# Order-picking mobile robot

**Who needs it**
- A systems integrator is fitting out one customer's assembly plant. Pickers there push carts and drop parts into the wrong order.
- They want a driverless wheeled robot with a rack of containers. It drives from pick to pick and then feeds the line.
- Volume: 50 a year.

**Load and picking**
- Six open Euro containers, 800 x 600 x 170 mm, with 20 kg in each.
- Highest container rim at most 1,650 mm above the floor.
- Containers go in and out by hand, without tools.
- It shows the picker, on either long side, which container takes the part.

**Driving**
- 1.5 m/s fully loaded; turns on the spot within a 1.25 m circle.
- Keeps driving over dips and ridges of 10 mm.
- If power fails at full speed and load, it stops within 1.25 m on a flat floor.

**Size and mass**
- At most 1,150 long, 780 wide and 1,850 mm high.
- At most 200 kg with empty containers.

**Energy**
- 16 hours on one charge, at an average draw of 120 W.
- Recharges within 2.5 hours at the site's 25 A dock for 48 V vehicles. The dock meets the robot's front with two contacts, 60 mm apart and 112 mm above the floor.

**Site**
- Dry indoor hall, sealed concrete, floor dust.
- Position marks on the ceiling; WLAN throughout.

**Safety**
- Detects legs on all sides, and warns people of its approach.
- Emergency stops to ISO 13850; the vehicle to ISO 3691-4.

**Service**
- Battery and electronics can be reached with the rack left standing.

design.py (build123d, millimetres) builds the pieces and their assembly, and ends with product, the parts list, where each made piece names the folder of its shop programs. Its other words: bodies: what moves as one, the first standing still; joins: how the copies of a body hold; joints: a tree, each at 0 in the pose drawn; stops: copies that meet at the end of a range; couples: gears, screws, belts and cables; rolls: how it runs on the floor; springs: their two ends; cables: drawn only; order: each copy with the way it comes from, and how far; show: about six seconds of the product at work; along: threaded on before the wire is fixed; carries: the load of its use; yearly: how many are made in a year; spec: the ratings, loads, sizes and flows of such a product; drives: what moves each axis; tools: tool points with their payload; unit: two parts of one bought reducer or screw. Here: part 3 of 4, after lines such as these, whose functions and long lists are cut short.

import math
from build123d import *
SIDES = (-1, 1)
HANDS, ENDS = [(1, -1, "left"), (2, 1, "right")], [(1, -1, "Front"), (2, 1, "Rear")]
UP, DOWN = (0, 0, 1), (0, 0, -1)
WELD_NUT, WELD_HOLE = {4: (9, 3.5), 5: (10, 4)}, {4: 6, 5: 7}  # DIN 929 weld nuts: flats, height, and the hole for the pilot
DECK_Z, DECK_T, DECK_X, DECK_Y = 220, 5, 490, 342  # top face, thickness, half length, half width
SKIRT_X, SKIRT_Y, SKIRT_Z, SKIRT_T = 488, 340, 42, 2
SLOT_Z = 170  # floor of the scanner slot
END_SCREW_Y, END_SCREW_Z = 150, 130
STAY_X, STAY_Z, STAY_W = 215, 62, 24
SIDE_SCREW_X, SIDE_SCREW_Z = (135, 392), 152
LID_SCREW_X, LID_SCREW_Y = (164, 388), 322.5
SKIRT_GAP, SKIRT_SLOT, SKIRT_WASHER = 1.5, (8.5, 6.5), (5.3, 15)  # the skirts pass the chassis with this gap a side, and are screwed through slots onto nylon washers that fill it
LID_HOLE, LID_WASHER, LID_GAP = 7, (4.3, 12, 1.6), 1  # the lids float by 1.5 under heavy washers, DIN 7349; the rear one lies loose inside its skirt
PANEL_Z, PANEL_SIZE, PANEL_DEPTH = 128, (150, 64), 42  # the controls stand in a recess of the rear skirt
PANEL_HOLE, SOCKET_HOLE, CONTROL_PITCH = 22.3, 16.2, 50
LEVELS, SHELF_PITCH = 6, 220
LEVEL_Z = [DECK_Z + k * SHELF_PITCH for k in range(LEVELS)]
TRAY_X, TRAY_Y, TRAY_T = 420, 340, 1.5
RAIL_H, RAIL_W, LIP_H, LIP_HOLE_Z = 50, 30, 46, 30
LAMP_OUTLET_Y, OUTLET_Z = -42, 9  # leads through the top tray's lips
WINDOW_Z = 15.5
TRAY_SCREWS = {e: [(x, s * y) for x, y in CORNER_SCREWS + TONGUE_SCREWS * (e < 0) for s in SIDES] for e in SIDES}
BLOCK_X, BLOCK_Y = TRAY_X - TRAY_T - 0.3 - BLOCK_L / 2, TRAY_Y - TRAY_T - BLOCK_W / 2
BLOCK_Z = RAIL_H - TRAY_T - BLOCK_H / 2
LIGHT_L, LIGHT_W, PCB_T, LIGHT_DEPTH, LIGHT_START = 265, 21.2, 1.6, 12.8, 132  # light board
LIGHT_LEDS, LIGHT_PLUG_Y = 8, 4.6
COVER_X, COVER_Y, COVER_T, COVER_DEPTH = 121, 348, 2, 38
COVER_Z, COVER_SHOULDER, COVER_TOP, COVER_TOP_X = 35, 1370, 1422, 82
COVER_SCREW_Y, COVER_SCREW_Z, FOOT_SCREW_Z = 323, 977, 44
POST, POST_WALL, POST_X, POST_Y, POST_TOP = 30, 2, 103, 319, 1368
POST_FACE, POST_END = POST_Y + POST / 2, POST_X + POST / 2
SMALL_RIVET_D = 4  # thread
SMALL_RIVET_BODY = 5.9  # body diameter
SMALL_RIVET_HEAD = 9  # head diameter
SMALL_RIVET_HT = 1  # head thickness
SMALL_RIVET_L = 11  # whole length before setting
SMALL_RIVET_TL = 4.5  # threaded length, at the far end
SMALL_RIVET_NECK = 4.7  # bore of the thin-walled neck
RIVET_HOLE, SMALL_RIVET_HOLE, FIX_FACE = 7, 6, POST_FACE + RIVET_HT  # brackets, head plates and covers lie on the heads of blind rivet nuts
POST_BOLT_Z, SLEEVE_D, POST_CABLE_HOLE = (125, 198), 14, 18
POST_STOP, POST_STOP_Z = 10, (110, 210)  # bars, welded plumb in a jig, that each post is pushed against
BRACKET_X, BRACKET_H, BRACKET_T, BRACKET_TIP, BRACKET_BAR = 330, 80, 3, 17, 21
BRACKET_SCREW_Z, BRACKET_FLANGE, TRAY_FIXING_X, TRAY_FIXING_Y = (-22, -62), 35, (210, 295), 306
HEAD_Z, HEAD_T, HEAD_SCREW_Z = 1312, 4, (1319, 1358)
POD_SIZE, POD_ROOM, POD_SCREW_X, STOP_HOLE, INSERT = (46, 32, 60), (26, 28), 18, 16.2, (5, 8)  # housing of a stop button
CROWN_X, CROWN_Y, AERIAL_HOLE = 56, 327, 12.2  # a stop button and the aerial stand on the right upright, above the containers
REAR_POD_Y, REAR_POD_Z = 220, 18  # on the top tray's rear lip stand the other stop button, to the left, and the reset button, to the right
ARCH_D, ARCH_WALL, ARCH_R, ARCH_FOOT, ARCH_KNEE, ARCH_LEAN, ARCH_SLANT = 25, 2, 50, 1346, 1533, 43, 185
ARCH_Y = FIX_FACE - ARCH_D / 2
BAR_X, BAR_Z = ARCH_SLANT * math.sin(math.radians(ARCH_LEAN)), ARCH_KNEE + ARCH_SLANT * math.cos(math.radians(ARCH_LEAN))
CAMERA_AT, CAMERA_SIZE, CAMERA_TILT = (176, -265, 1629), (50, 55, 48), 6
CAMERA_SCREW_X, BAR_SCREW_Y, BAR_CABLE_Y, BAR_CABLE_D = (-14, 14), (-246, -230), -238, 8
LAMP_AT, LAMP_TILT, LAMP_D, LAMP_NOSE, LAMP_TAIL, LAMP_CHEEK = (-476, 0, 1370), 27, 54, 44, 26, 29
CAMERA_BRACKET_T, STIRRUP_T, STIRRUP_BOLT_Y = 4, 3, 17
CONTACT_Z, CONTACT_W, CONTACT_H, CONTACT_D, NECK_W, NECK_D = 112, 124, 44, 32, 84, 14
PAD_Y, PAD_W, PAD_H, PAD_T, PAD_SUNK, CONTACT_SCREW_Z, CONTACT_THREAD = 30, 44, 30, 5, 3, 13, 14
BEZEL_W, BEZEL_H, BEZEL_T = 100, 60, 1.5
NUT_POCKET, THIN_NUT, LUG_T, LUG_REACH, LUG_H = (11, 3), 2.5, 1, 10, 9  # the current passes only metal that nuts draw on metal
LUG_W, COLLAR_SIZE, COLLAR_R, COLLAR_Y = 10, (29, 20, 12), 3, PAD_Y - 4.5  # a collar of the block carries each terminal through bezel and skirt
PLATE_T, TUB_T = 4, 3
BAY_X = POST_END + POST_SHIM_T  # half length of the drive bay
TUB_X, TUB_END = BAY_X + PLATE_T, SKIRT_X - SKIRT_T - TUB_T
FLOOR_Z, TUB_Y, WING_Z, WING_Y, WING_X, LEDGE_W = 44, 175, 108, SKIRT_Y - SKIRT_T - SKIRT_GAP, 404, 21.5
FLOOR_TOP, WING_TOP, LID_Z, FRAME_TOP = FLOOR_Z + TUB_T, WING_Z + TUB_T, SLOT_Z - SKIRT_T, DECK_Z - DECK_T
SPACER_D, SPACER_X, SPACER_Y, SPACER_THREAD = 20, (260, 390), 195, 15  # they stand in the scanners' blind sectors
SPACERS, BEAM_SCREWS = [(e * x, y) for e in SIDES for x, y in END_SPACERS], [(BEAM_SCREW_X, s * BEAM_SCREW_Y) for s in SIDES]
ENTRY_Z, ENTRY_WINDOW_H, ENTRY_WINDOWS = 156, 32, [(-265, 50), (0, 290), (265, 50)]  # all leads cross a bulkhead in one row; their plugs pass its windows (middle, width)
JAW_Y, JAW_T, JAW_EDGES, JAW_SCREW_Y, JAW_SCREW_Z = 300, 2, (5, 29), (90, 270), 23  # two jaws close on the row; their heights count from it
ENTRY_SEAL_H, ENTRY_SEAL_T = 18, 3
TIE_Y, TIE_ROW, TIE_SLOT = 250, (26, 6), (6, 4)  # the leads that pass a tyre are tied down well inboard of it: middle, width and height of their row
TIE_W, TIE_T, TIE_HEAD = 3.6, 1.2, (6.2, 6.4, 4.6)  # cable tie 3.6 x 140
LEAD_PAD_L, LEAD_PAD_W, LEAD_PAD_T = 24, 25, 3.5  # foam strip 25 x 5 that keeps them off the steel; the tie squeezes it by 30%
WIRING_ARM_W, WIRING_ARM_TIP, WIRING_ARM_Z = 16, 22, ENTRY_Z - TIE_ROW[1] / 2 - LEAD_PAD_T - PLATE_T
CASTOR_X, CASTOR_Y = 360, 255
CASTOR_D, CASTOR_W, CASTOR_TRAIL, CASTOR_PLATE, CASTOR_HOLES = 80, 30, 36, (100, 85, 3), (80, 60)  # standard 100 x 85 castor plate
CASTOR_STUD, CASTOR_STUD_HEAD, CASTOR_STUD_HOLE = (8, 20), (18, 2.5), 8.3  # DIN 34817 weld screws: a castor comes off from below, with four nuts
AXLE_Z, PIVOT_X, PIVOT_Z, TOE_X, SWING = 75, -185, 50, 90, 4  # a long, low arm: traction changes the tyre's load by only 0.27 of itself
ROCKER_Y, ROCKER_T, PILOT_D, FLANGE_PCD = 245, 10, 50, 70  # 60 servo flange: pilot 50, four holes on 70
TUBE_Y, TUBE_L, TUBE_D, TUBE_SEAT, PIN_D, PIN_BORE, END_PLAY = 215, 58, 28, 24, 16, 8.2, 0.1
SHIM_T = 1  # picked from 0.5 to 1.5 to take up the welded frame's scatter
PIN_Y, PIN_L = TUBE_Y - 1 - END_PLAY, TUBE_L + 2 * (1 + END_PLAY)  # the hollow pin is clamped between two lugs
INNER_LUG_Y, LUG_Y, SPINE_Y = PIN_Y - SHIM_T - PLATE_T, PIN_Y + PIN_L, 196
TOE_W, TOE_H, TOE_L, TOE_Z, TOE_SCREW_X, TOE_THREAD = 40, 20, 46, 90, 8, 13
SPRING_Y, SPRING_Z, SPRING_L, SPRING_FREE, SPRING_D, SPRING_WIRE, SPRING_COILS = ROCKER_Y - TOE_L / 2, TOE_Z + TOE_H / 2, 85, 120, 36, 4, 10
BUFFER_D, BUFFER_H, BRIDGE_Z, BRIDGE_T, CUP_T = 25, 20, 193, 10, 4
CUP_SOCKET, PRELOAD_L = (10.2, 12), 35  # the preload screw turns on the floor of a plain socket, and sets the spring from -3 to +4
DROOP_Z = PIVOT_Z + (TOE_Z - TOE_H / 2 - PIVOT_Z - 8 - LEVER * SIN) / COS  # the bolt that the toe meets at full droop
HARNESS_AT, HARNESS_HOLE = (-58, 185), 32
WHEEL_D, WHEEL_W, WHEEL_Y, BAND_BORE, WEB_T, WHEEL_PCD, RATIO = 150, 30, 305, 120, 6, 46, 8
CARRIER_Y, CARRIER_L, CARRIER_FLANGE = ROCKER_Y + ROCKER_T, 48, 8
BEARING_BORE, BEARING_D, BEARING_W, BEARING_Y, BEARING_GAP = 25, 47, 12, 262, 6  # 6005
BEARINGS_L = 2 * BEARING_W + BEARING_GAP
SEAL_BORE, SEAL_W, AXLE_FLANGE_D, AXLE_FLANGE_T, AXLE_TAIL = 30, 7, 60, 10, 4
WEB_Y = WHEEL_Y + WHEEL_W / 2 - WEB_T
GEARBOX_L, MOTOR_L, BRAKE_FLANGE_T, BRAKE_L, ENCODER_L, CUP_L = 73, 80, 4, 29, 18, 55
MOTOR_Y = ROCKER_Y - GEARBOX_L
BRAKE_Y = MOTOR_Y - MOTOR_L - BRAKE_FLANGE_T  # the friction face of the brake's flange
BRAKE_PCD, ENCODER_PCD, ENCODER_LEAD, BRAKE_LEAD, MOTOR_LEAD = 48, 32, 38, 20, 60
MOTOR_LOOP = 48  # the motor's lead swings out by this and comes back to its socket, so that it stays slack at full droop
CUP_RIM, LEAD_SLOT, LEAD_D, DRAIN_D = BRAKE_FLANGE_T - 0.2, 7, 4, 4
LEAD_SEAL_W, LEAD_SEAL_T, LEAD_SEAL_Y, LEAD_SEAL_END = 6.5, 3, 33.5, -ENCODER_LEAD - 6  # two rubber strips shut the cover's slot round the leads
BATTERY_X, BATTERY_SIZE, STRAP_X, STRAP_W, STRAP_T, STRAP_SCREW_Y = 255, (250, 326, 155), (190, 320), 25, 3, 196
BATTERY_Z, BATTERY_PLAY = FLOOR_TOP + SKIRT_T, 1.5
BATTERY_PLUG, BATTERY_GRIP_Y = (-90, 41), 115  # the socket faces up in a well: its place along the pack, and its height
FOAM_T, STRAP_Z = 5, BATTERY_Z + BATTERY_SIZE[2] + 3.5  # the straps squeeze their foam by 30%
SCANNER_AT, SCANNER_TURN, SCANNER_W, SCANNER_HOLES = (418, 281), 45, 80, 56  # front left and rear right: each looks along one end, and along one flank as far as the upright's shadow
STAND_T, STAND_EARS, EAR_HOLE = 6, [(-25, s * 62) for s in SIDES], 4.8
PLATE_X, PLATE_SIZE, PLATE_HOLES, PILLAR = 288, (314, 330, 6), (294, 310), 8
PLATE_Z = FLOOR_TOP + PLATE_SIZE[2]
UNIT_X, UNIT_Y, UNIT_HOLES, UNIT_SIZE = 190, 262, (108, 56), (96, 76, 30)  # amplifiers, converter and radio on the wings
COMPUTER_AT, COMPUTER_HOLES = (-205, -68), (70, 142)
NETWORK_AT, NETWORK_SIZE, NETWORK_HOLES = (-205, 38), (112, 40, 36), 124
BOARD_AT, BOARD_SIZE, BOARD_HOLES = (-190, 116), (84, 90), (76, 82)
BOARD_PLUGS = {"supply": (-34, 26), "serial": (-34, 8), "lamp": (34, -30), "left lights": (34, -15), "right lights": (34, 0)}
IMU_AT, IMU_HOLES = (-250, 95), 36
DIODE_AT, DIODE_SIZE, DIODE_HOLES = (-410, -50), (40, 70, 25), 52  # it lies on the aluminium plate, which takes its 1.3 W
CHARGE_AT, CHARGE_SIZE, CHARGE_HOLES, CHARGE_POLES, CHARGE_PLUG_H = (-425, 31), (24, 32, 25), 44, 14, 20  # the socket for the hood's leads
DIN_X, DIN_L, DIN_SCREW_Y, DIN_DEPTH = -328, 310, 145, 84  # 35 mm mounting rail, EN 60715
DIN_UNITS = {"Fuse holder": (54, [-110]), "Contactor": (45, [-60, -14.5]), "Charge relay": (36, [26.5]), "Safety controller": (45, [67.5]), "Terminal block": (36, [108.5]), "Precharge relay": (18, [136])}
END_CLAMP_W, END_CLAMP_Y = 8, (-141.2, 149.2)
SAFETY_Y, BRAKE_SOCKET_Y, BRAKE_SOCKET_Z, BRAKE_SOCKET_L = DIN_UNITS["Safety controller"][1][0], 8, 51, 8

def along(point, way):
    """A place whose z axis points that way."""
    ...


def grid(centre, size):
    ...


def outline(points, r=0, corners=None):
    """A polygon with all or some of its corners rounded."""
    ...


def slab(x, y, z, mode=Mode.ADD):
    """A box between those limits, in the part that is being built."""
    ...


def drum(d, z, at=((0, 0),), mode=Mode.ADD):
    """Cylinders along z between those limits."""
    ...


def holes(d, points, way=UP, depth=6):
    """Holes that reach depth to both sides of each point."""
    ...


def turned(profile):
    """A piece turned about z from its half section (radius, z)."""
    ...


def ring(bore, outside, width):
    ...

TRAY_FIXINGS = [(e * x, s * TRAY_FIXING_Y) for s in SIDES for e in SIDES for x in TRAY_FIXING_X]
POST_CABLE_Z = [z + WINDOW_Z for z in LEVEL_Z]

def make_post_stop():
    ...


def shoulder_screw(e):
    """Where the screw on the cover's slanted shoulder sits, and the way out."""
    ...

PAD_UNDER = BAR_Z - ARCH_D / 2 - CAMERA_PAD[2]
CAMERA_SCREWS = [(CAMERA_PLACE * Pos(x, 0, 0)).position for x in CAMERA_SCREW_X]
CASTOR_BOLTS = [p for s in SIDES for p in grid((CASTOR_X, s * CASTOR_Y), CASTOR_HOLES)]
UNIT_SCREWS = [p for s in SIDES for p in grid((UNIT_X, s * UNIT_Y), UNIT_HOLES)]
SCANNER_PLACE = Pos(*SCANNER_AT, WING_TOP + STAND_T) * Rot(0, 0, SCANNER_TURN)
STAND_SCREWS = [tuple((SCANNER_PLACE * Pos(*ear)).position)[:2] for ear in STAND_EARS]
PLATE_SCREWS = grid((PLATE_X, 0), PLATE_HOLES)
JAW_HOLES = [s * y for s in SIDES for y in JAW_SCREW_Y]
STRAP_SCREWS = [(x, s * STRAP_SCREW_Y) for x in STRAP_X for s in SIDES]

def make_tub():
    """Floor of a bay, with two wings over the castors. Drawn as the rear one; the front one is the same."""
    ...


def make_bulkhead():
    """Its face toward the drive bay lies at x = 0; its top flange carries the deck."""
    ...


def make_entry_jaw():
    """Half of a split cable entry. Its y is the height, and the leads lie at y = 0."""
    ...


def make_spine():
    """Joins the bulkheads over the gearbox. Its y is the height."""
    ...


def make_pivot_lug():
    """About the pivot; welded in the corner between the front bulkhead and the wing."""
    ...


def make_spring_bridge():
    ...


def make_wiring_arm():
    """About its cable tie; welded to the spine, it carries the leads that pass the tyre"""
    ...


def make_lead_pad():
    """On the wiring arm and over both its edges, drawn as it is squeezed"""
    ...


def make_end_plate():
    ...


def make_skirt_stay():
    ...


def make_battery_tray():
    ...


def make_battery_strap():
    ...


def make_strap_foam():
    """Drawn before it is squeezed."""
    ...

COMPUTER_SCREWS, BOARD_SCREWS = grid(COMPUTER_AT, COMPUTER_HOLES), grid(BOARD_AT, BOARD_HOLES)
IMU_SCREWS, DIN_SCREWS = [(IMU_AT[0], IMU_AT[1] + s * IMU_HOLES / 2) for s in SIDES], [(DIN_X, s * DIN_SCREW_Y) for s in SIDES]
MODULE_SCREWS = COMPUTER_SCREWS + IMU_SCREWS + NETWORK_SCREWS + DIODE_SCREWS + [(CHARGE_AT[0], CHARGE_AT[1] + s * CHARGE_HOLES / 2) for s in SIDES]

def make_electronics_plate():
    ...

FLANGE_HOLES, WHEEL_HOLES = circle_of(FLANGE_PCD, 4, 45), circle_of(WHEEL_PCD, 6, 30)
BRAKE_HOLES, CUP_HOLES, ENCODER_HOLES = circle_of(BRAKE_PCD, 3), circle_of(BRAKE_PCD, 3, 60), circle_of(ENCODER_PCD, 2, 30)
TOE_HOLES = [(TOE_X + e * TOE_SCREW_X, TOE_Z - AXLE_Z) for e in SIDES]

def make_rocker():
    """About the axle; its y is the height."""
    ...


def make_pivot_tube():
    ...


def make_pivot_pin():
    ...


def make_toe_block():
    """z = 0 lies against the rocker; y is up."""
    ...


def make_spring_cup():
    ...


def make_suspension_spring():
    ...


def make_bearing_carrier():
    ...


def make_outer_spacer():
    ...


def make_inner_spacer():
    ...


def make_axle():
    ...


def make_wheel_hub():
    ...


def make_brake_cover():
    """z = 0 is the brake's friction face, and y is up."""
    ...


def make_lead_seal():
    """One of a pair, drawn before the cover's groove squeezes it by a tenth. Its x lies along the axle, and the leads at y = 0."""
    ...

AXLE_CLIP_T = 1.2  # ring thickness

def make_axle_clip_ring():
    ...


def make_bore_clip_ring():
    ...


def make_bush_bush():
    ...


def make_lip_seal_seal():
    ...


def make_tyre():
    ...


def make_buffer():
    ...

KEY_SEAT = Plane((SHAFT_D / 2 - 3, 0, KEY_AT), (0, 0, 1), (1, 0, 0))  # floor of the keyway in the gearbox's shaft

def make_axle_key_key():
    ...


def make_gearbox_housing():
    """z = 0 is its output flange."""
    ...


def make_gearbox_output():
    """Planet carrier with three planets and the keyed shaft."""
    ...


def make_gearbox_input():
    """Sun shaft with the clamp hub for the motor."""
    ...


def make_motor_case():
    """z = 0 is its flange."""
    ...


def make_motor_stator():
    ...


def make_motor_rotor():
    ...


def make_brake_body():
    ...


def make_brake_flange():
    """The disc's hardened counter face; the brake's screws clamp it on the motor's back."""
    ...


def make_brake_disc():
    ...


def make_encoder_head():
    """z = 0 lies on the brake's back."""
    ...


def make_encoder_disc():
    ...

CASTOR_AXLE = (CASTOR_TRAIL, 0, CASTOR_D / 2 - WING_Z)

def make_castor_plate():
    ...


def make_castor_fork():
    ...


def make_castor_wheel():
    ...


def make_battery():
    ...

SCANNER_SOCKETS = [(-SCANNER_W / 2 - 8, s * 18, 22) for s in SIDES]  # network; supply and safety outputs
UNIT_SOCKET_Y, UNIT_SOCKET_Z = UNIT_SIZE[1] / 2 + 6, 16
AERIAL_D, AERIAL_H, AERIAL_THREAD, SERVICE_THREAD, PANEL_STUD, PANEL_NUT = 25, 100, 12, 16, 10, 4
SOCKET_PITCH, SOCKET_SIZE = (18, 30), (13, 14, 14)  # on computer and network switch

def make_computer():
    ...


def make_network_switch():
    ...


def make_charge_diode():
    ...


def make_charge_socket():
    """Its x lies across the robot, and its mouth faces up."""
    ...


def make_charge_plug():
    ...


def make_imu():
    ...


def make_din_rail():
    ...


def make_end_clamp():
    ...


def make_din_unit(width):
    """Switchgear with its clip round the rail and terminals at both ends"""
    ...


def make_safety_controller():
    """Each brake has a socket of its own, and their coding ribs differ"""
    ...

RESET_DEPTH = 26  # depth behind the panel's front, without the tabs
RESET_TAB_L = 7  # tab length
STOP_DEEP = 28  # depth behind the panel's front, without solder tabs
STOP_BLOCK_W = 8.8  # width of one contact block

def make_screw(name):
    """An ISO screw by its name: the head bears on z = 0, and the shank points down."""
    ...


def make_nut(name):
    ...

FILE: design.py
def make_small_rivet_nut():
    with BuildPart() as nut:
        Cylinder(SMALL_RIVET_HEAD / 2, SMALL_RIVET_HT, align=(Align.CENTER, Align.CENTER, Align.MIN))
        Cylinder(SMALL_RIVET_BODY / 2, SMALL_RIVET_L - SMALL_RIVET_HT, align=(Align.CENTER, Align.CENTER, Align.MAX))
        chamfer(nut.faces().sort_by(Axis.Z)[0].edges(), 0.4)
        with Locations((0, 0, (SMALL_RIVET_HT - SMALL_RIVET_L) / 2 - 0.3)):
            with PolarLocations(SMALL_RIVET_BODY / 2, 24):  # straight knurl
                Box(0.3, 0.06 * SMALL_RIVET_BODY, SMALL_RIVET_L - SMALL_RIVET_HT - 0.6, mode=Mode.SUBTRACT)
        Cylinder(SMALL_RIVET_D / 2, 3 * SMALL_RIVET_L, mode=Mode.SUBTRACT)
        with Locations((0, 0, SMALL_RIVET_HT - SMALL_RIVET_L + SMALL_RIVET_TL)):  # the neck that folds
            Cylinder(SMALL_RIVET_NECK / 2, SMALL_RIVET_L, align=(Align.CENTER, Align.CENTER, Align.MIN), mode=Mode.SUBTRACT)
    return nut.part


def make_weld_nut(d):
    flats, height = WELD_NUT[d]
    with BuildPart() as nut:
        with BuildSketch():
            RegularPolygon(flats / 2, 6, major_radius=False)
        extrude(amount=height)
        drum(WELD_HOLE[d] - 0.1, (-0.6, 0))
        drum(d, (-0.6, height), mode=Mode.SUBTRACT)
    return nut.part


def make_castor_stud():
    """Its head is welded on the wing at z = 0."""
    r, length, head, high = CASTOR_STUD[0] / 2, CASTOR_STUD[1], CASTOR_STUD_HEAD[0] / 2, CASTOR_STUD_HEAD[1]
    return turned([(0, -length), (r - 0.6, -length), (r, 0.6 - length), (r, 0), (head, 0), (head, high), (0, high)])


def make_cable_lug():
    """A ring lug whose barrel stands up beside the nut."""
    with BuildPart() as lug:
        with BuildSketch():
            SlotCenterPoint((LUG_REACH / 2, 0), (0, 0), LUG_W)
        extrude(amount=LUG_T)
        drum(6, (LUG_T, LUG_H), [(LUG_REACH, 0)])
        drum(3.6, (LUG_T + 1, LUG_H), [(LUG_REACH, 0)], Mode.SUBTRACT)
        holes(5.3, [(0, 0)])
    return lug.part


def make_bushing(hole, bore, wall):
    """A snap-in cable bushing; its flange lies on z = 0, and its slit fingers catch behind the wall."""
    r, barb, catch, tip = hole / 2 - 0.05, hole / 2 + 0.35, -wall - 0.1, -wall - 1.3
    with BuildPart() as bushing:
        add(turned([(bore / 2, tip), (r - 0.2, tip), (barb, catch - 0.2), (barb, catch), (r, catch), (r, 0), (r + 1, 0), (r + 1, 1), (bore / 2, 1)]))
        with Locations((0, 0, tip)):
            for turn in (0, 60, 120):
                Box(2 * hole, 1, 2 * min(-tip, 10), rotation=(0, 0, turn), mode=Mode.SUBTRACT)
    return bushing.part


def make_cable_tie():
    """Drawn shut through the wiring arm's slots and over the row of leads, with its tail cut off"""
    y, top = TIE_ROW[0] / 2, PLATE_T + LEAD_PAD_T + TIE_ROW[1]
    shoulders = [(y, top), (-y, top)]
    inside = outline([(-y, 0), (y, 0), *shoulders], TIE_ROW[1] / 2, shoulders)
    with BuildPart() as tie:
        with BuildSketch(Plane.YZ):
            offset(inside, TIE_T)
            add(inside, mode=Mode.SUBTRACT)
        extrude(amount=TIE_W / 2, both=True)
        with Locations((0, 0, top + TIE_HEAD[2] / 2)):
            Box(*TIE_HEAD)
    return tie.part


def make_tube_insert(bore):
    """An insert for a leg of the arch, open or shut, with its ribs squeezed as they sit; its flange lies on z = 0."""
    r = ARCH_D / 2 - ARCH_WALL
    ribs = [p for z in (-8, -5.5, -3) for p in ((r - 0.5, z), (r + 0.04, z + 1.2), (r + 0.04, z + 1.8), (r - 0.5, z + 1.8))]
    with BuildPart() as insert:
        add(turned([(8.5, -8), *ribs, (r - 0.5, 0), (r + 1, 0), (r + 1, 1), (0, 1), (0, 0), (8.5, 0)]))
        if bore:
            holes(bore, [(0, 0)])
    return insert.part


STUD_L = 5


def make_standoff():
    with BuildPart() as standoff:
        with BuildSketch():
            RegularPolygon(5.5 / 2, 6, major_radius=False)
        extrude(amount=PILLAR)
        drum(3, (-STUD_L, 0))
        drum(3, (1, PILLAR), mode=Mode.SUBTRACT)
    return standoff.part


# ---------------------------------------------------------------- places; copy 1 is the left or the front one
TURNS = [Rot(0, 0, 180), Rot(0, 0, 0)]
WIRING_ARMS = [t * Pos(0, TIE_Y, WIRING_ARM_Z) for t in TURNS]


def on_axle(y):
    """Left and right, that far from the middle: z points outward and y up."""
    return [Plane((0, s * y, AXLE_Z), (-s, 0, 0), (0, s, 0)).location for s in SIDES]


def on_pivot(y, out=1):
    return [along((PIVOT_X, s * y, PIVOT_Z), (0, s * out, 0)) for s in SIDES]


def upright(x, y, z, t):
    """Left and right plates of thickness t that stand lengthwise, with their inner faces at y."""
    return [Plane((x, s * (y + t / 2) + t / 2, z), (1, 0, 0), (0, -1, 0)).location for s in SIDES]


def on_spring(z):
    return [Pos(TOE_X, s * SPRING_Y, z) for s in SIDES]


def round_axle(y, points, out=1):
    return [p * along((*q, 0), (0, 0, out)) for p in on_axle(y) for q in points]


def lying(points, z, way=UP):
    return [along((*p, z), way) for p in points]


def outward(points):
    """Screws that go in from the left and the right side."""
    return [along((x, s * y, z), (0, s, 0)) for s in SIDES for x, y, z in points]


CORNERS = [(e, s) for s in SIDES for e in SIDES]
CASTORS = [Pos(e * CASTOR_X, s * CASTOR_Y, WING_Z) for e, s in CORNERS]
CASTOR_FIXINGS = [(e * x, y) for e in SIDES for x, y in CASTOR_BOLTS]
SCANNERS = [t * SCANNER_PLACE for t in TURNS]
WING_UNITS = {(e, s): Pos(e * UNIT_X, s * UNIT_Y, WING_TOP) * Rot(0, 0, 90 - 90 * s) for e, s in CORNERS}
CONTACTS = Plane((-SKIRT_X - BEZEL_T, 0, CONTACT_Z), (0, -1, 0), (-1, 0, 0)).location
PAD_FACE = CONTACT_D - PAD_SUNK + PAD_T
PANEL = Plane((SKIRT_X - PANEL_DEPTH, 0, PANEL_Z), (0, 1, 0), (1, 0, 0)).location
SERVICE, RELEASE, KEY_SWITCH = [PANEL * Pos(k * CONTROL_PITCH, 0) for k in (-1, 0, 1)]
LIP_PODS = [Plane((TRAY_X, s * REAR_POD_Y, LEVEL_Z[-1] + REAR_POD_Z), (0, 1, 0), (1, 0, 0)).location for s in SIDES]
PODS = [LIP_PODS[0], Pos(-CROWN_X, CROWN_Y, COVER_TOP), LIP_PODS[1]]
*STOPS, RESET = [p * Pos(0, 0, POD_SIZE[2]) for p in PODS]
AERIAL = Pos(CROWN_X, CROWN_Y, COVER_TOP)
LAMP = Pos(LAMP_AT) * Rot(0, -90 - LAMP_TILT, 0)
WINDOWS = [(e, s, z) for z in LEVEL_Z for e, s in CORNERS]
LIGHT_FACE = TRAY_Y - TRAY_T - LIGHT_DEPTH - PCB_T  # the light boards' backs
BOARD_Z = PLATE_Z + PILLAR
STRAP_TOP = WING_TOP + STRAP_T
LID_FIXINGS = [(e * x, s * LID_SCREW_Y) for e in SIDES for x in LID_SCREW_X for s in SIDES]
CHARGE_PLACE = Pos(*CHARGE_AT, PLATE_Z) * Rot(0, 0, 90)


def on_entry(e, x):
    """The lower and the upper half of the front or the rear cable entry, that far from the bulkhead."""
    return [Plane((e * (TUB_X + x), 0, ENTRY_Z), (0, 1, 0), (way, 0, 0)).location for way in (1, -1)]


def under_pods(walls):
    """At the pods' screws, behind walls that thick."""
    return [p * along((e * POD_SCREW_X, 0, -wall), DOWN) for p, wall in zip(PODS, walls) for e in SIDES]


def on_terminals(z):
    """On the pads' screws, facing into the robot; x points to the middle."""
    return [CONTACTS * Plane((s * PAD_Y, 0, z), (-s, 0, 0), DOWN).location for s in SIDES]

# Each screw in a tapped hole or a weld nut is set in medium thread locker, which the joins leave out
SCREWS = {
    "Carrier screw": ("ISO4762 M5x25", round_axle(CARRIER_Y + CARRIER_FLANGE, FLANGE_HOLES)),
    "Motor screw": ("ISO4762 M5x20", round_axle(MOTOR_Y - 8, FLANGE_HOLES, -1)),
    "Brake screw": ("ISO4762 M3x40", round_axle(BRAKE_Y - BRAKE_L, BRAKE_HOLES, -1)),
    "Encoder screw": ("ISO4762 M3x25", round_axle(BRAKE_Y - BRAKE_L - ENCODER_L, ENCODER_HOLES, -1)),
    "Brake cover screw": ("ISO4762 M3x35", round_axle(BRAKE_Y - CUP_L, CUP_HOLES, -1)),
    "Wheel screw": ("ISO4762 M6x16", round_axle(WEB_Y + WEB_T, WHEEL_HOLES)),
    "Toe screw": ("ISO4762 M6x20", outward([(x, CARRIER_Y, AXLE_Z + z) for x, z in TOE_HOLES])),
    "Pivot screw": ("ISO4762 M8x80", on_pivot(LUG_Y + PLATE_T)),
    "Droop bolt": ("ISO4762 M10x20", outward([(TOE_X, SPINE_Y, DROOP_Z)])),
    "Preload screw": (f"ISO4026 M10x{PRELOAD_L}", on_spring(SPRING_Z + SPRING_L + CUP_T - CUP_SOCKET[1] + PRELOAD_L)),
    "Entry screw": ("ISO7380 M4x6", [along((e * (TUB_X + JAW_T), y, ENTRY_Z + way * JAW_SCREW_Z), (e, 0, 0)) for e in SIDES for way in SIDES for y in JAW_HOLES]),
    "Post bolt": ("ISO4762 M8x50", [along((e * TUB_X, s * POST_Y, z), (e, 0, 0)) for e in SIDES for s in SIDES for z in POST_BOLT_Z]),
    "Plate screw": ("ISO4762 M4x14", lying([(-x, y) for x, y in PLATE_SCREWS], PLATE_Z)),
    "Module screw": ("ISO7380 M4x8", lying(MODULE_SCREWS, PLATE_Z + 3)),
    "Mounting rail screw": ("ISO7380 M4x6", lying(DIN_SCREWS, PLATE_Z + 1)),
    "Board screw": ("ISO4762 M3x6", lying(BOARD_SCREWS, BOARD_Z + PCB_T)),
    "Unit screw": ("ISO7380 M4x10", lying([(e * x, y) for e in SIDES for x, y in UNIT_SCREWS], WING_TOP + 3)),
    "Scanner screw": ("ISO10642 M4x12", [p * q for p in SCANNERS for q in lying(grid((0, 0), (SCANNER_HOLES, SCANNER_HOLES)), -STAND_T, DOWN)]),
    "Stand screw": ("ISO7380 M4x14", [t * q for t in TURNS for q in lying(STAND_SCREWS, WING_TOP + STAND_T)]),
    "Strap screw": ("ISO7380 M5x12", lying(STRAP_SCREWS, STRAP_TOP)),
    "Spacer screw": ("ISO7380 M5x16", lying(SPACERS, WING_Z, DOWN)),
    "Deck screw": ("ISO10642 M5x16", lying(SPACERS, DECK_Z)),
    "Beam screw": ("ISO10642 M5x16", lying([(e * x, y) for e in SIDES for x, y in BEAM_SCREWS], DECK_Z)),
    "Pad screw": ("ISO10642 M5x45", [CONTACTS * Pos(s * PAD_Y, 0, PAD_FACE) for s in SIDES]),
    "Contact block screw": ("ISO7380 M5x16", [CONTACTS * along((0, s * CONTACT_SCREW_Z, -BEZEL_T - SKIRT_T), DOWN) for s in SIDES]),
    "Lid screw": ("ISO7380 M4x12", lying(LID_FIXINGS, SLOT_Z + LID_WASHER[2])),
    "Skirt end screw": ("ISO7380 M5x10", [along((e * SKIRT_X, s * END_SCREW_Y, END_SCREW_Z), (e, 0, 0)) for e in SIDES for s in SIDES]),
    "Skirt side screw": ("ISO7380 M5x12", outward([(x, SKIRT_Y, SIDE_SCREW_Z) for x in SIDE_SCREW_X])),
    "Stay screw": ("ISO7380 M5x12", outward([(e * STAY_X, SKIRT_Y, STAY_Z) for e in SIDES])),
    "Bottom tray screw": ("ISO7380 M4x6", lying([(e * x, y) for e in SIDES for x, y in TRAY_SCREWS[e]], DECK_Z + TRAY_T)),
    "Rail side screw": ("ISO7380 M4x10", [along((e * BLOCK_X, s * TRAY_Y, z + BLOCK_Z), (0, s, 0)) for e, s, z in WINDOWS]),
    "Rail top screw": ("ISO7380 M4x10", [Pos(e * BLOCK_X, s * BLOCK_Y, z + RAIL_H) for e, s, z in WINDOWS]),
    "Tray screw": ("ISO7380 M4x6", [p for z in LEVEL_Z[1:] for p in lying(TRAY_FIXINGS, z + TRAY_T)]),
    "Bracket screw": ("ISO7380 M5x16", [p for z in LEVEL_Z[1:] for p in outward([(e * POST_X, FIX_FACE + BRACKET_T, z + dz) for e in SIDES for dz in BRACKET_SCREW_Z])]),
    "Head screw": ("ISO7380 M5x20", outward([(e * POST_X, FIX_FACE + HEAD_T, z) for e in SIDES for z in HEAD_SCREW_Z])),
    "Camera screw": ("ISO7380 M4x10", [along(p + Vector(0, CAMERA_BRACKET_T, 0), (0, 1, 0)) for p in CAMERA_SCREWS]),
    "Arch screw": ("ISO7380 M4x10", lying([(BAR_X, y) for y in BAR_SCREW_Y], PAD_UNDER - CAMERA_BRACKET_T, DOWN)),
    "Stirrup bolt": ("ISO7380 M5x12", [along((TRAY_T - TRAY_X, s * STIRRUP_BOLT_Y, LEVEL_Z[-1] + LIP_HOLE_Z), (1, 0, 0)) for s in SIDES]),
    "Lamp screw": ("ISO7380 M5x10", outward([(LAMP_AT[0], LAMP_CHEEK + STIRRUP_T, LAMP_AT[2])])),
    "Pod screw": ("ISO7380 M4x8", under_pods((TRAY_T, COVER_T, TRAY_T))),
    "Cover foot screw": ("ISO7380 M5x12", outward([(e * POST_X, COVER_Y, FOOT_SCREW_Z) for e in SIDES])),
    "Cover side screw": ("ISO7380 M4x16", [along((e * COVER_X, s * COVER_SCREW_Y, COVER_SCREW_Z), (e, 0, 0)) for e in SIDES for s in SIDES]),
    "Cover shoulder screw": ("ISO7380 M4x8", [t * along(*shoulder_screw(e * s)) for e in SIDES for s, t in zip(SIDES, TURNS)]),
}
NUTS = {
    "Preload nut": ("ISO4035 M10", on_spring(BRIDGE_Z + BRIDGE_T)),
    "Pivot nut": ("ISO7040 M8", on_pivot(INNER_LUG_Y, -1)),
    "Droop nut": ("ISO7040 M10", [along((TOE_X, s * (SPINE_Y - PLATE_T), DROOP_Z), (0, -s, 0)) for s in SIDES]),
    "Castor nut": ("ISO7040 M8", lying(CASTOR_FIXINGS, WING_Z - CASTOR_PLATE[2], DOWN)),
    "Post nut": ("ISO7040 M8", [along((e * (POST_END - POST), s * POST_Y, z), (-e, 0, 0)) for e in SIDES for s in SIDES for z in POST_BOLT_Z]),
    "Pad nut": ("ISO4035 M5", on_terminals(PAD_FACE - PAD_T)),
    "Block nut": ("ISO4035 M5", on_terminals(0)),
    "Terminal nut": ("ISO7040 M5", on_terminals(-THIN_NUT - LUG_T)),
    "Stirrup nut": ("ISO7040 M5", [along((-TRAY_X - STIRRUP_T, s * STIRRUP_BOLT_Y, LEVEL_Z[-1] + LIP_HOLE_Z), (-1, 0, 0)) for s in SIDES]),
}


def behind(name, grip, host):
    """The weld nuts of those screws, that far under their heads, each with the copy that it is welded to."""
    return [(p * along((0, 0, -grip), DOWN), f"{host}-{n if host == 'Skirt stay' else 1 + (p.position.X > 0)}") for n, p in enumerate(SCREWS[name][1], 1)]


WELD_NUTS = {
    4: behind("Unit screw", 3 + TUB_T, "Tub") + behind("Stand screw", STAND_T + TUB_T, "Tub") + behind("Plate screw", PLATE_SIZE[2] + TUB_T, "Tub") + behind("Lid screw", LID_WASHER[2] + SKIRT_T + TUB_T, "Tub"),
    5: behind("Strap screw", STRAP_T + TUB_T, "Tub") + behind("Skirt side screw", SKIRT_T + SKIRT_GAP + TUB_T, "Tub") + behind("Skirt end screw", SKIRT_T + TUB_T, "End plate")
    + behind("Stay screw", SKIRT_T + SKIRT_GAP + TUB_T, "Skirt stay") + behind("Beam screw", DECK_T + PLATE_T, "Bulkhead"),
}
SKIRT_WASHERS = behind("Skirt side screw", SKIRT_T, "Tub") + behind("Stay screw", SKIRT_T, "Skirt stay")


def on_posts(x, y, heights, way):
    """Post by post, that far from the middle; z points outward or inward along x."""
    return [along((e * x, s * y, z), (way * e, 0, 0)) for e, s in CORNERS for z in heights]


def at(places, piece):
    return [place * piece for place in places]


def screws(name):
    return at(SCREWS[name][1], make_screw(SCREWS[name][0]))


def nuts(name):
    return at(NUTS[name][1], make_nut(NUTS[name][0]))


def switchgear(name):
    return at([Pos(DIN_X, y, PLATE_Z) for y in DIN_UNITS[name][1]], make_din_unit(DIN_UNITS[name][0]))


# ---------------------------------------------------------------- cables
def cable(d, colour, *corners, moving=(None, 0), wide=()):
    """A cable from end to end by its corners. The last few lie on the moving body; the wide ones follow the arch's bends."""
    points, through = [Vector(p) for p in corners], []
    ways = [(b - a).normalized() for a, b in zip(points, points[1:])]
    for i, p in enumerate(points):
        body = moving[0] if i >= len(points) - moving[1] else "frame"
        a, b = ways[max(i - 1, 0)], ways[min(i, len(ways) - 1)]
        reach = (ARCH_R if i in wide else 3.2 * d) * math.tan(math.radians(a.get_angle(b)) / 2)
        for q, way in ([(p - a * reach, a), (p + b * reach, b)] if reach > 0.5 else [(p, a)]):
            through.append([body, [round(v, 1) for v in q], [round(v, 3) for v in way]])
    return {"d": d, "finish": f"{colour} rubber", "through": through}


DIN_FRONT, DIN_BACK, DIN_SIDE_Z, DIN_TOP_Z, HIGH = DIN_X + DIN_DEPTH / 2, DIN_X - DIN_DEPTH / 2, PLATE_Z + 66, PLATE_Z + 80, ENTRY_Z
SOCKET_Y, SOCKET_Z, SIGNAL_Z, NOSE_LEAD_Z = UNIT_Y - UNIT_SOCKET_Y, WING_TOP + UNIT_SOCKET_Z, 128, PLATE_Z + 15
LANES = {"camera": 35, "encoder": 42, "left brake": 49, "right brake": 56, "rear stop": 63, "reset": 70, "upper stop": 77, "lamp": 86, "left lights": 94, "right lights": 102}  # in the front entry


def from_board(plug, z):
    x, y = BOARD_AT[0] + BOARD_PLUGS[plug][0], BOARD_AT[1] + BOARD_PLUGS[plug][1]
    return [(x, y, BOARD_Z + PCB_T), (x, y, z)]


def from_battery(y):
    x = BATTERY_X + BATTERY_PLUG[0]
    return [(x, y, BATTERY_Z + BATTERY_PLUG[1]), (x, y, HIGH)]


def from_scanner(k, socket):
    """Straight out of its back."""
    return [(SCANNERS[k] * Pos(SCANNER_SOCKETS[socket]) * Pos(x, 0, 0)).position for x in (0, -30)]


def to_computer(socket, row, z):
    x, y = COMPUTER_AT[0] + SOCKET_PITCH[0] * socket, COMPUTER_AT[1] + SOCKET_PITCH[1] * row / 2
    return [(x, y, z), (x, y, PLATE_Z + 55)]


def port_x(socket):
    return NETWORK_AT[0] + SOCKET_PITCH[0] * (socket - 2.5)


def to_network(socket, z):
    return [(port_x(socket), NETWORK_AT[1], z), (port_x(socket), NETWORK_AT[1], PLATE_Z + NETWORK_SIZE[2] + SOCKET_SIZE[2] / 2)]


def to_entry(lane):
    """Straight through the front bulkhead's middle window."""
    return [(-140, LANES[lane], HIGH), (-100, LANES[lane], HIGH)]


def from_safety(lane):
    return [(DIN_FRONT, LANES[lane], SIGNAL_Z), (-156, LANES[lane], SIGNAL_Z)]


def charge_lead(s, across, back):
    """From a lug to one side of the nose, across it and back to the charge plug, at those heights."""
    y, x, side, pole = s * (PAD_Y - LUG_REACH), -458, s * 152, CHARGE_AT[1] - s * CHARGE_POLES / 2
    return [(THIN_NUT + LUG_H - BEZEL_T - SKIRT_X, y, CONTACT_Z), (x, y, CONTACT_Z), (x, side, CONTACT_Z), (x, side, across), (x, -side, across),
            (CHARGE_AT[0], -side, back), (CHARGE_AT[0], pole, back), (CHARGE_AT[0], pole, PLATE_Z + CHARGE_SIZE[2] + CHARGE_PLUG_H)]


def to_terminal(x, y, z=HIGH):
    return [(DIN_X + x, y, z), (DIN_X + x, y, DIN_TOP_Z)]


def to_stop(k):
    return [(STOPS[k] * Pos(STOP_BLOCK_W / 2, 0, -STOP_DEEP - z)).position for z in (8, 0)]


def from_wing(x, s, lane):
    """Out of a rear unit, back over it, and forward through the bulkheads' side windows."""
    return [(x, s * SOCKET_Y, SOCKET_Z), (x, s * (SOCKET_Y - 22), SOCKET_Z), (x + 14, s * (SOCKET_Y - 22), HIGH), (x + 14, s * lane, HIGH)]


def from_panel(deep, y, z, lane):
    """Up from a control, round the battery and the deck spacer, and forward through the left side windows."""
    x = SPACER_X[1] + 14 + (lane - 266) * 0.75
    return [(PANEL_X - deep, y, z), (x, y - 10, HIGH + 6), (x, -lane, HIGH + 6), (x - 50, -lane, HIGH)]


def past_tyre(s, lane):
    """From the rear side window to the front one, gathered inboard on the wiring arm."""
    y = s * (TIE_Y + (lane - 266) * 5 / 8)
    return [(100, s * lane, HIGH), (WIRING_ARM_W, y, HIGH), (-WIRING_ARM_W, y, HIGH), (-100, s * lane, HIGH)]


def to_duct(s, dx, lane, foot=POST_Y - 4):
    """Through the front entry and the spine to the foot of a duct."""
    x = HARNESS_AT[0] + dx
    return [*to_entry(lane), (x, LANES[lane], HARNESS_AT[1]), (x, s * foot, HARNESS_AT[1])]


def to_lip(e, s, dx, y):
    """From a duct along the top tray's rail and under the container's rim, clear of the container below."""
    low = LIP_LEAD_Z - 4
    return [(HARNESS_AT[0] + dx, s * LEAD_Y, POST_CABLE_Z[-1]), (e * 330, s * LEAD_Y, POST_CABLE_Z[-1]), (e * 360, s * 308, low), (e * LIP_LEAD_X, s * 290, low),
            (e * LIP_LEAD_X, y + s * 28, low), (e * LIP_LEAD_X, y, LIP_LEAD_Z)]


def light_end(e, s, z, plug):
    """plug: -1 into the board, 1 out of it."""
    return (e * LIGHT_START, s * (LIGHT_FACE - 2.4), z + WINDOW_Z - e * s * plug * LIGHT_PLUG_Y)


LIP_LEAD_Z, LIP_LEAD_X, LEAD_Y, PANEL_X = LEVEL_Z[-1] + OUTLET_Z, TRAY_X - 20, POST_Y - 4, SKIRT_X - PANEL_DEPTH
CABLES = [
    *[cable(6, colour, *from_battery(y), (x, y, HIGH), (x, end, DIN_SIDE_Z), (DIN_FRONT, end, DIN_SIDE_Z)) for colour, y, x, end in (("red", -18, -256, -126), ("black", 0, -264, -108))],
    cable(4, "grey", *from_battery(18), (-140, 18, HIGH), (-169, 18, 136), *to_computer(2, 1, 136)),
    cable(4, "blue", *from_battery(28), (-250, 28, HIGH), *to_terminal(33, 47, 163)),
    *[cable(6, colour, (DIN_BACK, a, z), (DIN_BACK - 20, a, z), (DIN_BACK - 20, b, z), (DIN_BACK, b, z)) for a, b in ((-116, -72), (-50, -8)) for colour, z in (("red", DIN_SIDE_Z), ("black", DIN_SIDE_Z - 14))],
    # The hood's charge leads are over 650 long. They span 470 when it has been drawn off, and their plug is then free to the hand.
    cable(5, "red", *charge_lead(-1, 150, 150)), cable(5, "black", *charge_lead(1, 76, 125)),
    *[cable(5, colour, *[(x, CHARGE_AT[1] + s * CHARGE_POLES / 2, NOSE_LEAD_Z) for x in (CHARGE_AT[0] + CHARGE_SIZE[0] / 2, DIN_BACK)]) for colour, s in (("red", 1), ("black", -1))],
    *[cable(5, "red", (DIODE_AT[0], DIODE_AT[1] + s * DIODE_SIZE[1] / 2, NOSE_LEAD_Z), (DIODE_AT[0], y, NOSE_LEAD_Z), (DIN_BACK, y, NOSE_LEAD_Z)) for s, y in ((1, 13), (-1, -125))],
    cable(5, "black", *to_terminal(27, 26, 150)[::-1], *to_terminal(27, -92, 150)),
    cable(4, "orange", *from_wing(UNIT_X - 40, -1, 250), *past_tyre(-1, 250), (DIN_X + 33, -250, HIGH), *to_terminal(33, -128)),
    cable(5, "blue", *from_wing(UNIT_X - 24, -1, 258), *past_tyre(-1, 258), (DIN_X + 39, -258, HIGH), *to_terminal(39, 108)),
    cable(4, "green", *from_wing(UNIT_X - 40, 1, 250), *past_tyre(1, 250), (port_x(3), 250, HIGH), *to_network(3, HIGH)),
    cable(5, "black", *from_wing(UNIT_X - 24, 1, 258), (110, 258, HIGH), (CROWN_X, 258, HIGH + 12), (CROWN_X, LEAD_Y - 2, HARNESS_AT[1]), (CROWN_X, LEAD_Y - 2, POST_TOP - 20), (CROWN_X, CROWN_Y, POST_TOP + 20), (CROWN_X, CROWN_Y, COVER_TOP - PANEL_STUD)),
    cable(4, "green", *from_scanner(0, 0), (-330, -162, 146), (COMPUTER_AT[0] - 18, -162, 146), *to_computer(-1, -1, 146)),
    cable(4, "yellow", *from_scanner(0, 1), (DIN_X - 27, -205, 162), *to_terminal(-27, 52, 162)),
    cable(4, "green", *from_scanner(1, 0), (300, 266, HIGH), *past_tyre(1, 266), (port_x(2), 266, HIGH), *to_network(2, HIGH)),
    cable(4, "yellow", *from_scanner(1, 1), (300, 274, HIGH), *past_tyre(1, 274), (DIN_X + 33, 274, HIGH), *to_terminal(33, 82)),
    cable(4, "grey", *from_panel(37, -10, PANEL_Z + 18, 274), *past_tyre(-1, 274), (DIN_X - 33, -274, HIGH), *to_terminal(-33, 82)),
    cable(4, "grey", *from_panel(37, CONTROL_PITCH - 10, PANEL_Z + 18, 266), *past_tyre(-1, 266), (DIN_X + 27, -266, HIGH), *to_terminal(27, 52)),
    cable(6, "orange", (PANEL_X - PANEL_STUD, -CONTROL_PITCH, PANEL_Z), *from_panel(30, -CONTROL_PITCH, PANEL_Z, 282), *past_tyre(-1, 282), (DIN_X - 39, -282, HIGH), *to_terminal(-39, -128)),
    cable(4, "blue", *to_terminal(-39, -110, 162)[::-1], *to_terminal(-39, 120, 162)),
    *[cable(4, "blue", *to_terminal(x, 67, 150)[::-1], *to_terminal(x, y, 150)) for x, y in ((-39, -60), (-27, -14), (-27, 108), (39, 38), (27, 136))],
    cable(4, "orange", *to_terminal(-33, -14, 150)[::-1], *to_terminal(-33, 136, 150)),
    cable(4, "blue", *from_board("supply", 112), (DIN_FRONT, 118, 112)),
    cable(4, "grey", *from_board("serial", 136), *to_computer(-1, 1, 136)),
    cable(4, "grey", (*IMU_AT, PLATE_Z + 14), (*IMU_AT, 136), *to_computer(-2, 1, 136)),
    cable(4, "blue", (DIN_FRONT, 102, SIGNAL_Z), (-270, 102, SIGNAL_Z), (-241, 102, 146), *to_computer(-2, -1, 146)),
    cable(4, "blue", (DIN_FRONT, 110, SIGNAL_Z), (port_x(1), 110, SIGNAL_Z), (port_x(1), 85, 138), *to_network(1, 138)),
    cable(4, "green", (DIN_FRONT, 55, SIGNAL_Z), *to_network(0, SIGNAL_Z)),
    cable(4, "green", *to_network(4, SIGNAL_Z)[::-1], *to_computer(0, 1, SIGNAL_Z)),
    cable(4, "yellow", *from_safety("upper stop"), *to_duct(1, -9, "upper stop"), (HARNESS_AT[0] - 9, LEAD_Y, POST_TOP - 20), (-CROWN_X, CROWN_Y, POST_TOP + 20), (-CROWN_X, CROWN_Y, COVER_TOP + 12), *to_stop(1)),
    cable(4, "yellow", *from_safety("rear stop"), *to_duct(-1, 9, "rear stop"), *to_lip(1, -1, 9, -REAR_POD_Y), (TRAY_X + 12, -REAR_POD_Y, LIP_LEAD_Z), *to_stop(0)),
    cable(4, "blue", *from_safety("reset"), *to_duct(1, 9, "reset"), *to_lip(1, 1, 9, REAR_POD_Y), (TRAY_X + 9, REAR_POD_Y, LIP_LEAD_Z), *[(RESET * Pos(0, 0, -RESET_DEPTH - RESET_TAB_L - z)).position for z in (6, 0)]),
    cable(4, "black", *from_board("lamp", 120), *to_duct(-1, 3, "lamp"), *to_lip(-1, -1, 3, LAMP_OUTLET_Y), (-TRAY_X - 15, LAMP_OUTLET_Y, LIP_LEAD_Z), (-TRAY_X - 15, LAMP_OUTLET_Y, LAMP_AT[2] + 20),
          (LAMP * Pos(0, 0, -LAMP_TAIL - 22)).position, (LAMP * Pos(0, 0, -LAMP_TAIL)).position),
    # The camera's lead is fed into the arch by its bare end, and takes a tool-free field plug at the network switch.
    cable(4, "black", *to_network(5, 130)[::-1], *to_duct(-1, -9, "camera"), (HARNESS_AT[0] - 9, -LEAD_Y, 1190), (0, -ARCH_Y, 1290), (0, -ARCH_Y, ARCH_KNEE), (BAR_X, -ARCH_Y, BAR_Z), (BAR_X, BAR_CABLE_Y, BAR_Z),
          (BAR_X + 30, BAR_CABLE_Y, BAR_Z), (CAMERA_AT[0] + 10, BAR_CABLE_Y, CAMERA_AT[2] + 17), (CAMERA_AT[0] + 10, CAMERA_AT[1], CAMERA_AT[2] + 17), wide=(8, 9)),
]
for k, s, hand in HANDS:
    rocker, top = f"{hand} rocker", AXLE_Z + 65
    motor_y, encoder_y, brake_y = s * (MOTOR_Y - MOTOR_LEAD), s * (BRAKE_Y - ENCODER_LEAD), s * (BRAKE_Y - BRAKE_LEAD)
    loop_y, plug_z = motor_y + s * MOTOR_LOOP, AXLE_Z + 36.5
    amplifier = [(x - UNIT_X, s * SOCKET_Y, SOCKET_Z) for x in (-8, 8, 24, 40)]
    brake_plug, encoder_lane = (DIN_FRONT + BRAKE_SOCKET_L, SAFETY_Y + s * BRAKE_SOCKET_Y, PLATE_Z + BRAKE_SOCKET_Z), s * LANES["encoder"]
    CABLES += [
        cable(7, "orange", (DIN_FRONT, 12 * s - 15, DIN_SIDE_Z - 8), (-263, 12 * s - 15, DIN_SIDE_Z - 8), (-263, s * 152, SOCKET_Z), (amplifier[0][0], s * 152, SOCKET_Z), amplifier[0]),
        cable(4, "green", amplifier[1], (amplifier[1][0], s * 170, SOCKET_Z), (amplifier[1][0], s * 130, 144), *to_computer(1, s, 144)),
        cable(LEAD_D, "green", amplifier[2], (amplifier[2][0], s * 170, SOCKET_Z), (amplifier[2][0], encoder_lane, HIGH), (-90, encoder_lane, HIGH), (-45, encoder_y, 170), (0, encoder_y, top), (0, encoder_y, AXLE_Z + 19), moving=(rocker, 2)),
        cable(7, "orange", amplifier[3], (amplifier[3][0], s * 180, SOCKET_Z), (amplifier[3][0], motor_y, HIGH), (-98, motor_y, HIGH), (-60, loop_y, top), (0, loop_y, plug_z), (0, motor_y + s * 9, plug_z), moving=(rocker, 2)),
        cable(LEAD_D, "grey", brake_plug, (-160, LANES[f"{hand} brake"], brake_plug[2]), *to_entry(f"{hand} brake"), (-84, LANES[f"{hand} brake"], top), (-60, brake_y, top), (0, brake_y, top), (0, brake_y, AXLE_Z + 28), moving=(rocker, 2)),
    ]
    for colour, x, z in (("yellow", -UNIT_X - 40, 88), ("green", -UNIT_X - 24, 80)):  # safe torque off with the logic's supply; encoder signals to the speed monitor
        end = SAFETY_Y + 15 * s
        CABLES.append(cable(4, colour, (x, s * SOCKET_Y, SOCKET_Z), (x, s * 164, SOCKET_Z), (DIN_FRONT + 16, s * 164, z), (DIN_FRONT + 16, end, z), (DIN_FRONT, end, z)))
    first = light_end(-1, s, LEVEL_Z[0], -1)
    CABLES.append(cable(4, "white", *from_board(f"{hand} lights", 120), *to_duct(s, -3, f"{hand} lights", abs(first[1])), (HARNESS_AT[0] - 3, *first[1:]), first))
    for level, z in enumerate(LEVEL_Z):  # from board to board: across the duct, then up to the next level
        e = 1 - 2 * (level % 2)
        CABLES.append(cable(4, "white", light_end(-e, s, z, 1), light_end(e, s, z, -1)))
        if level + 1 < LEVELS:
            a, b = light_end(e, s, z, 1), light_end(e, s, z + SHELF_PITCH, -1)
            CABLES.append(cable(4, "white", a, (e * 72, *a[1:]), (e * 72, *b[1:]), b))


def entry_seal(e):
    """The rubber lip of a jaw, with half a hole for each lead that crosses the front or the rear bulkhead. Its y is the height."""
    with BuildPart() as seal:
        slab((-JAW_Y, JAW_Y), (-ENTRY_SEAL_H, 0), (-ENTRY_SEAL_T / 2, ENTRY_SEAL_T / 2))
        for lead in CABLES:
            for (_, a, _), (_, b, _) in zip(lead["through"], lead["through"][1:]):
                if (a[0] - e * TUB_X) * (b[0] - e * TUB_X) < 0 and a[2] == ENTRY_Z:
                    holes(lead["d"], [(a[1], 0)])
    return seal.part


def make_front_entry_seal():
    return entry_seal(-1)


def make_rear_entry_seal():
    return entry_seal(1)


if __name__ == "__main__":
    bearing_places = [p for y in (BEARING_Y, BEARING_Y + BEARING_W + BEARING_GAP) for p in on_axle(y)]
    assembly = Compound(children=[
        *at([t * Pos(BAY_X, 0, 0) for t in TURNS], make_bulkhead()),  # Bulkhead
        *at(upright(0, SPINE_Y - PLATE_T, 0, PLATE_T), make_spine()),  # Spine
        *at([p for y in (LUG_Y, INNER_LUG_Y) for p in upright(PIVOT_X, y, PIVOT_Z, PLATE_T)], make_pivot_lug()),  # Pivot lug
        *at([Pos(e * (BAY_X - POST_STOP / 2), s * (POST_FACE - POST - POST_STOP / 2), 0) for e, s in CORNERS], make_post_stop()),  # Post stop
        *at(on_spring(BRIDGE_Z), make_spring_bridge()),  # Spring bridge
        *at(WIRING_ARMS, make_wiring_arm()),  # Wiring arm
        *at(WIRING_ARMS, make_lead_pad()),  # Lead pad
        *at(WIRING_ARMS, make_cable_tie()),  # Cable tie
        *at(TURNS, make_tub()),  # Tub
        *at([t * Pos(TUB_END, 0, 0) for t in TURNS], make_end_plate()),  # End plate
        *at([Pos(e * STAY_X, s * WING_Y, 0) * TURNS[s > 0] for e, s in CORNERS], make_skirt_stay()),  # Skirt stay
        Pos(BATTERY_X, 0, FLOOR_TOP) * make_battery_tray(),  # Battery tray-1
        *at([p for p, _ in WELD_NUTS[4]], make_weld_nut(4)),  # Small weld nut
        *at([p for p, _ in WELD_NUTS[5]], make_weld_nut(5)),  # Weld nut
        *at([p for e in SIDES for p in on_entry(e, JAW_T / 2)], make_entry_jaw()),  # Entry jaw
        *at(on_entry(-1, JAW_T + ENTRY_SEAL_T / 2), make_front_entry_seal()),  # Front entry seal
        *at(on_entry(1, JAW_T + ENTRY_SEAL_T / 2), make_rear_entry_seal()),  # Rear entry seal
        *screws("Entry screw"),  # Entry screw
        *at(outward([(HARNESS_AT[0], SPINE_Y, HARNESS_AT[1])]), make_bushing(HARNESS_HOLE, HARNESS_HOLE - 3, PLATE_T)),  # Spine bushing
        *at(upright(0, ROCKER_Y, AXLE_Z, ROCKER_T), make_rocker()),  # Rocker
        *at(on_pivot(TUBE_Y), make_pivot_tube()),  # Pivot tube
        *at(on_pivot(TUBE_Y, -1) + on_pivot(TUBE_Y + TUBE_L), make_bush_bush()),  # Pivot bush

        *at(on_pivot(PIN_Y - SHIM_T), ring(8.4, 24, SHIM_T)),  # Pivot shim
        *at(on_pivot(PIN_Y), make_pivot_pin()),  # Pivot pin
        *screws("Pivot screw"),  # Pivot screw
        *nuts("Pivot nut"),  # Pivot nut
        *at([Pos(TOE_X, 0, TOE_Z - AXLE_Z) * p for p in on_axle(ROCKER_Y)], make_toe_block()),  # Toe block
        *screws("Toe screw"),  # Toe screw
        *at(on_spring(SPRING_Z), make_buffer()),  # Bump stop
        *at(on_spring(SPRING_Z), make_suspension_spring()),  # Suspension spring
        *at(on_spring(SPRING_Z + SPRING_L), make_spring_cup()),  # Spring cup
        *screws("Preload screw"),  # Preload screw
        *nuts("Preload nut"),  # Preload nut
        *screws("Droop bolt"),  # Droop bolt
        *nuts("Droop nut"),  # Droop nut
        *at(on_axle(CARRIER_Y), make_bearing_carrier()),  # Bearing carrier
        *at(bearing_places, ring(32.4, BEARING_D, BEARING_W)),  # Wheel bearing outer ring
        *at(bearing_places, ring(BEARING_BORE, 32, BEARING_W)),  # Wheel bearing inner ring
        *at(on_axle(BEARING_Y + BEARING_W), make_outer_spacer()),  # Outer spacer
        *at(on_axle(BEARING_Y + BEARING_W), make_inner_spacer()),  # Inner spacer
        *at(on_axle(BEARING_Y + BEARINGS_L), make_bore_clip_ring()),  # Bore circlip
        *at(on_axle(BEARING_Y - AXLE_CLIP_T), make_axle_clip_ring()),  # Axle circlip
        *at(on_axle(CARRIER_Y + CARRIER_L - SEAL_W), make_lip_seal_seal()),  # Axle seal
        *at(on_axle(BEARING_Y), make_axle()),  # Axle
        *at(on_axle(WEB_Y), make_wheel_hub()),  # Wheel hub
        *at(on_axle(WHEEL_Y), make_tyre()),  # Tyre
        *screws("Wheel screw"),  # Wheel screw
        *screws("Carrier screw"),  # Carrier screw
        *at(on_axle(ROCKER_Y), make_gearbox_housing()),  # Gearbox housing
        *at(on_axle(ROCKER_Y), make_gearbox_output()),  # Gearbox planet carrier
        *at(on_axle(ROCKER_Y), make_gearbox_input()),  # Gearbox sun shaft
        *at([p * KEY_SEAT.location for p in on_axle(ROCKER_Y)], make_axle_key_key()),  # Axle key
        *at(on_axle(MOTOR_Y), make_motor_case()),  # Motor case
        *at(on_axle(MOTOR_Y), make_motor_stator()),  # Motor stator
        *at(on_axle(MOTOR_Y), make_motor_rotor()),  # Motor rotor
        *at(on_axle(MOTOR_Y - 12), ring(15, 35, 11)),  # Motor front bearing
        *at(on_axle(MOTOR_Y - 78), ring(8, 22, 7)),  # Motor rear bearing
        *screws("Motor screw"),  # Motor screw
        *at(on_axle(BRAKE_Y), make_brake_flange()),  # Brake flange
        *at(on_axle(BRAKE_Y), make_brake_body()),  # Brake body
        *at(on_axle(BRAKE_Y), make_brake_disc()),  # Brake disc
        *screws("Brake screw"),  # Brake screw
        *at(on_axle(BRAKE_Y - BRAKE_L), make_encoder_head()),  # Encoder head
        *at(on_axle(BRAKE_Y - BRAKE_L), make_encoder_disc()),  # Encoder disc
        *screws("Encoder screw"),  # Encoder screw
        *at(on_axle(BRAKE_Y), make_brake_cover()),  # Brake cover
        *at([p * Plane((0, LEAD_SEAL_Y, 0), UP, (0, way, 0)).location for p in on_axle(BRAKE_Y) for way in SIDES], make_lead_seal()),  # Lead seal
        *screws("Brake cover screw"),  # Brake cover screw
        *at(CASTORS, make_castor_plate()),  # Castor plate
        *at(CASTORS, make_castor_fork()),  # Castor fork
        *at([p * along(CASTOR_AXLE, (0, 1, 0)) for p in CASTORS], make_castor_wheel()),  # Castor wheel
        *at(lying(CASTOR_FIXINGS, WING_TOP), make_castor_stud()),  # Castor stud
        *nuts("Castor nut"),  # Castor nut
        Pos(BATTERY_X, 0, BATTERY_Z) * make_battery(),  # Battery-1
        *at([Pos(x, 0, 0) for x in STRAP_X], make_battery_strap()),  # Battery strap
        *at([Pos(x, 0, STRAP_Z) for x in STRAP_X], make_strap_foam()),  # Strap foam
        *screws("Strap screw"),  # Strap screw
        Pos(0, 0, PLATE_Z) * make_electronics_plate(),  # Electronics plate-1
        *screws("Plate screw"),  # Plate screw
        Pos(*COMPUTER_AT, PLATE_Z) * make_computer(),  # Computer-1
        Pos(*NETWORK_AT, PLATE_Z) * make_network_switch(),  # Network switch-1
        Pos(*DIODE_AT, PLATE_Z) * make_charge_diode(),  # Charge diode-1
        CHARGE_PLACE * make_charge_socket(),  # Charge socket-1
        CHARGE_PLACE * make_charge_plug(),  # Charge plug-1
        Pos(*IMU_AT, PLATE_Z) * make_imu(),  # Inertial sensor-1
        Pos(DIN_X, 0, PLATE_Z) * make_din_rail(),  # Mounting rail-1
        *screws("Module screw"),  # Module screw
        *screws("Mounting rail screw"),  # Mounting rail screw
        *at([Pos(DIN_X, y, PLATE_Z) for y in END_CLAMP_Y], make_end_clamp()),  # End clamp
        *switchgear("Fuse holder"),  # Fuse holder
        *switchgear("Contactor"),  # Contactor
        *switchgear("Charge relay"),  # Charge relay
        Pos(DIN_X, SAFETY_Y, PLATE_Z) * make_safety_controller(),  # Safety controller-1
        *switchgear("Terminal block"),  # Terminal block
        *switchgear("Precharge relay"),  # Precharge relay
        *at(lying(BOARD_SCREWS, PLATE_Z), make_standoff()),  # Board standoff
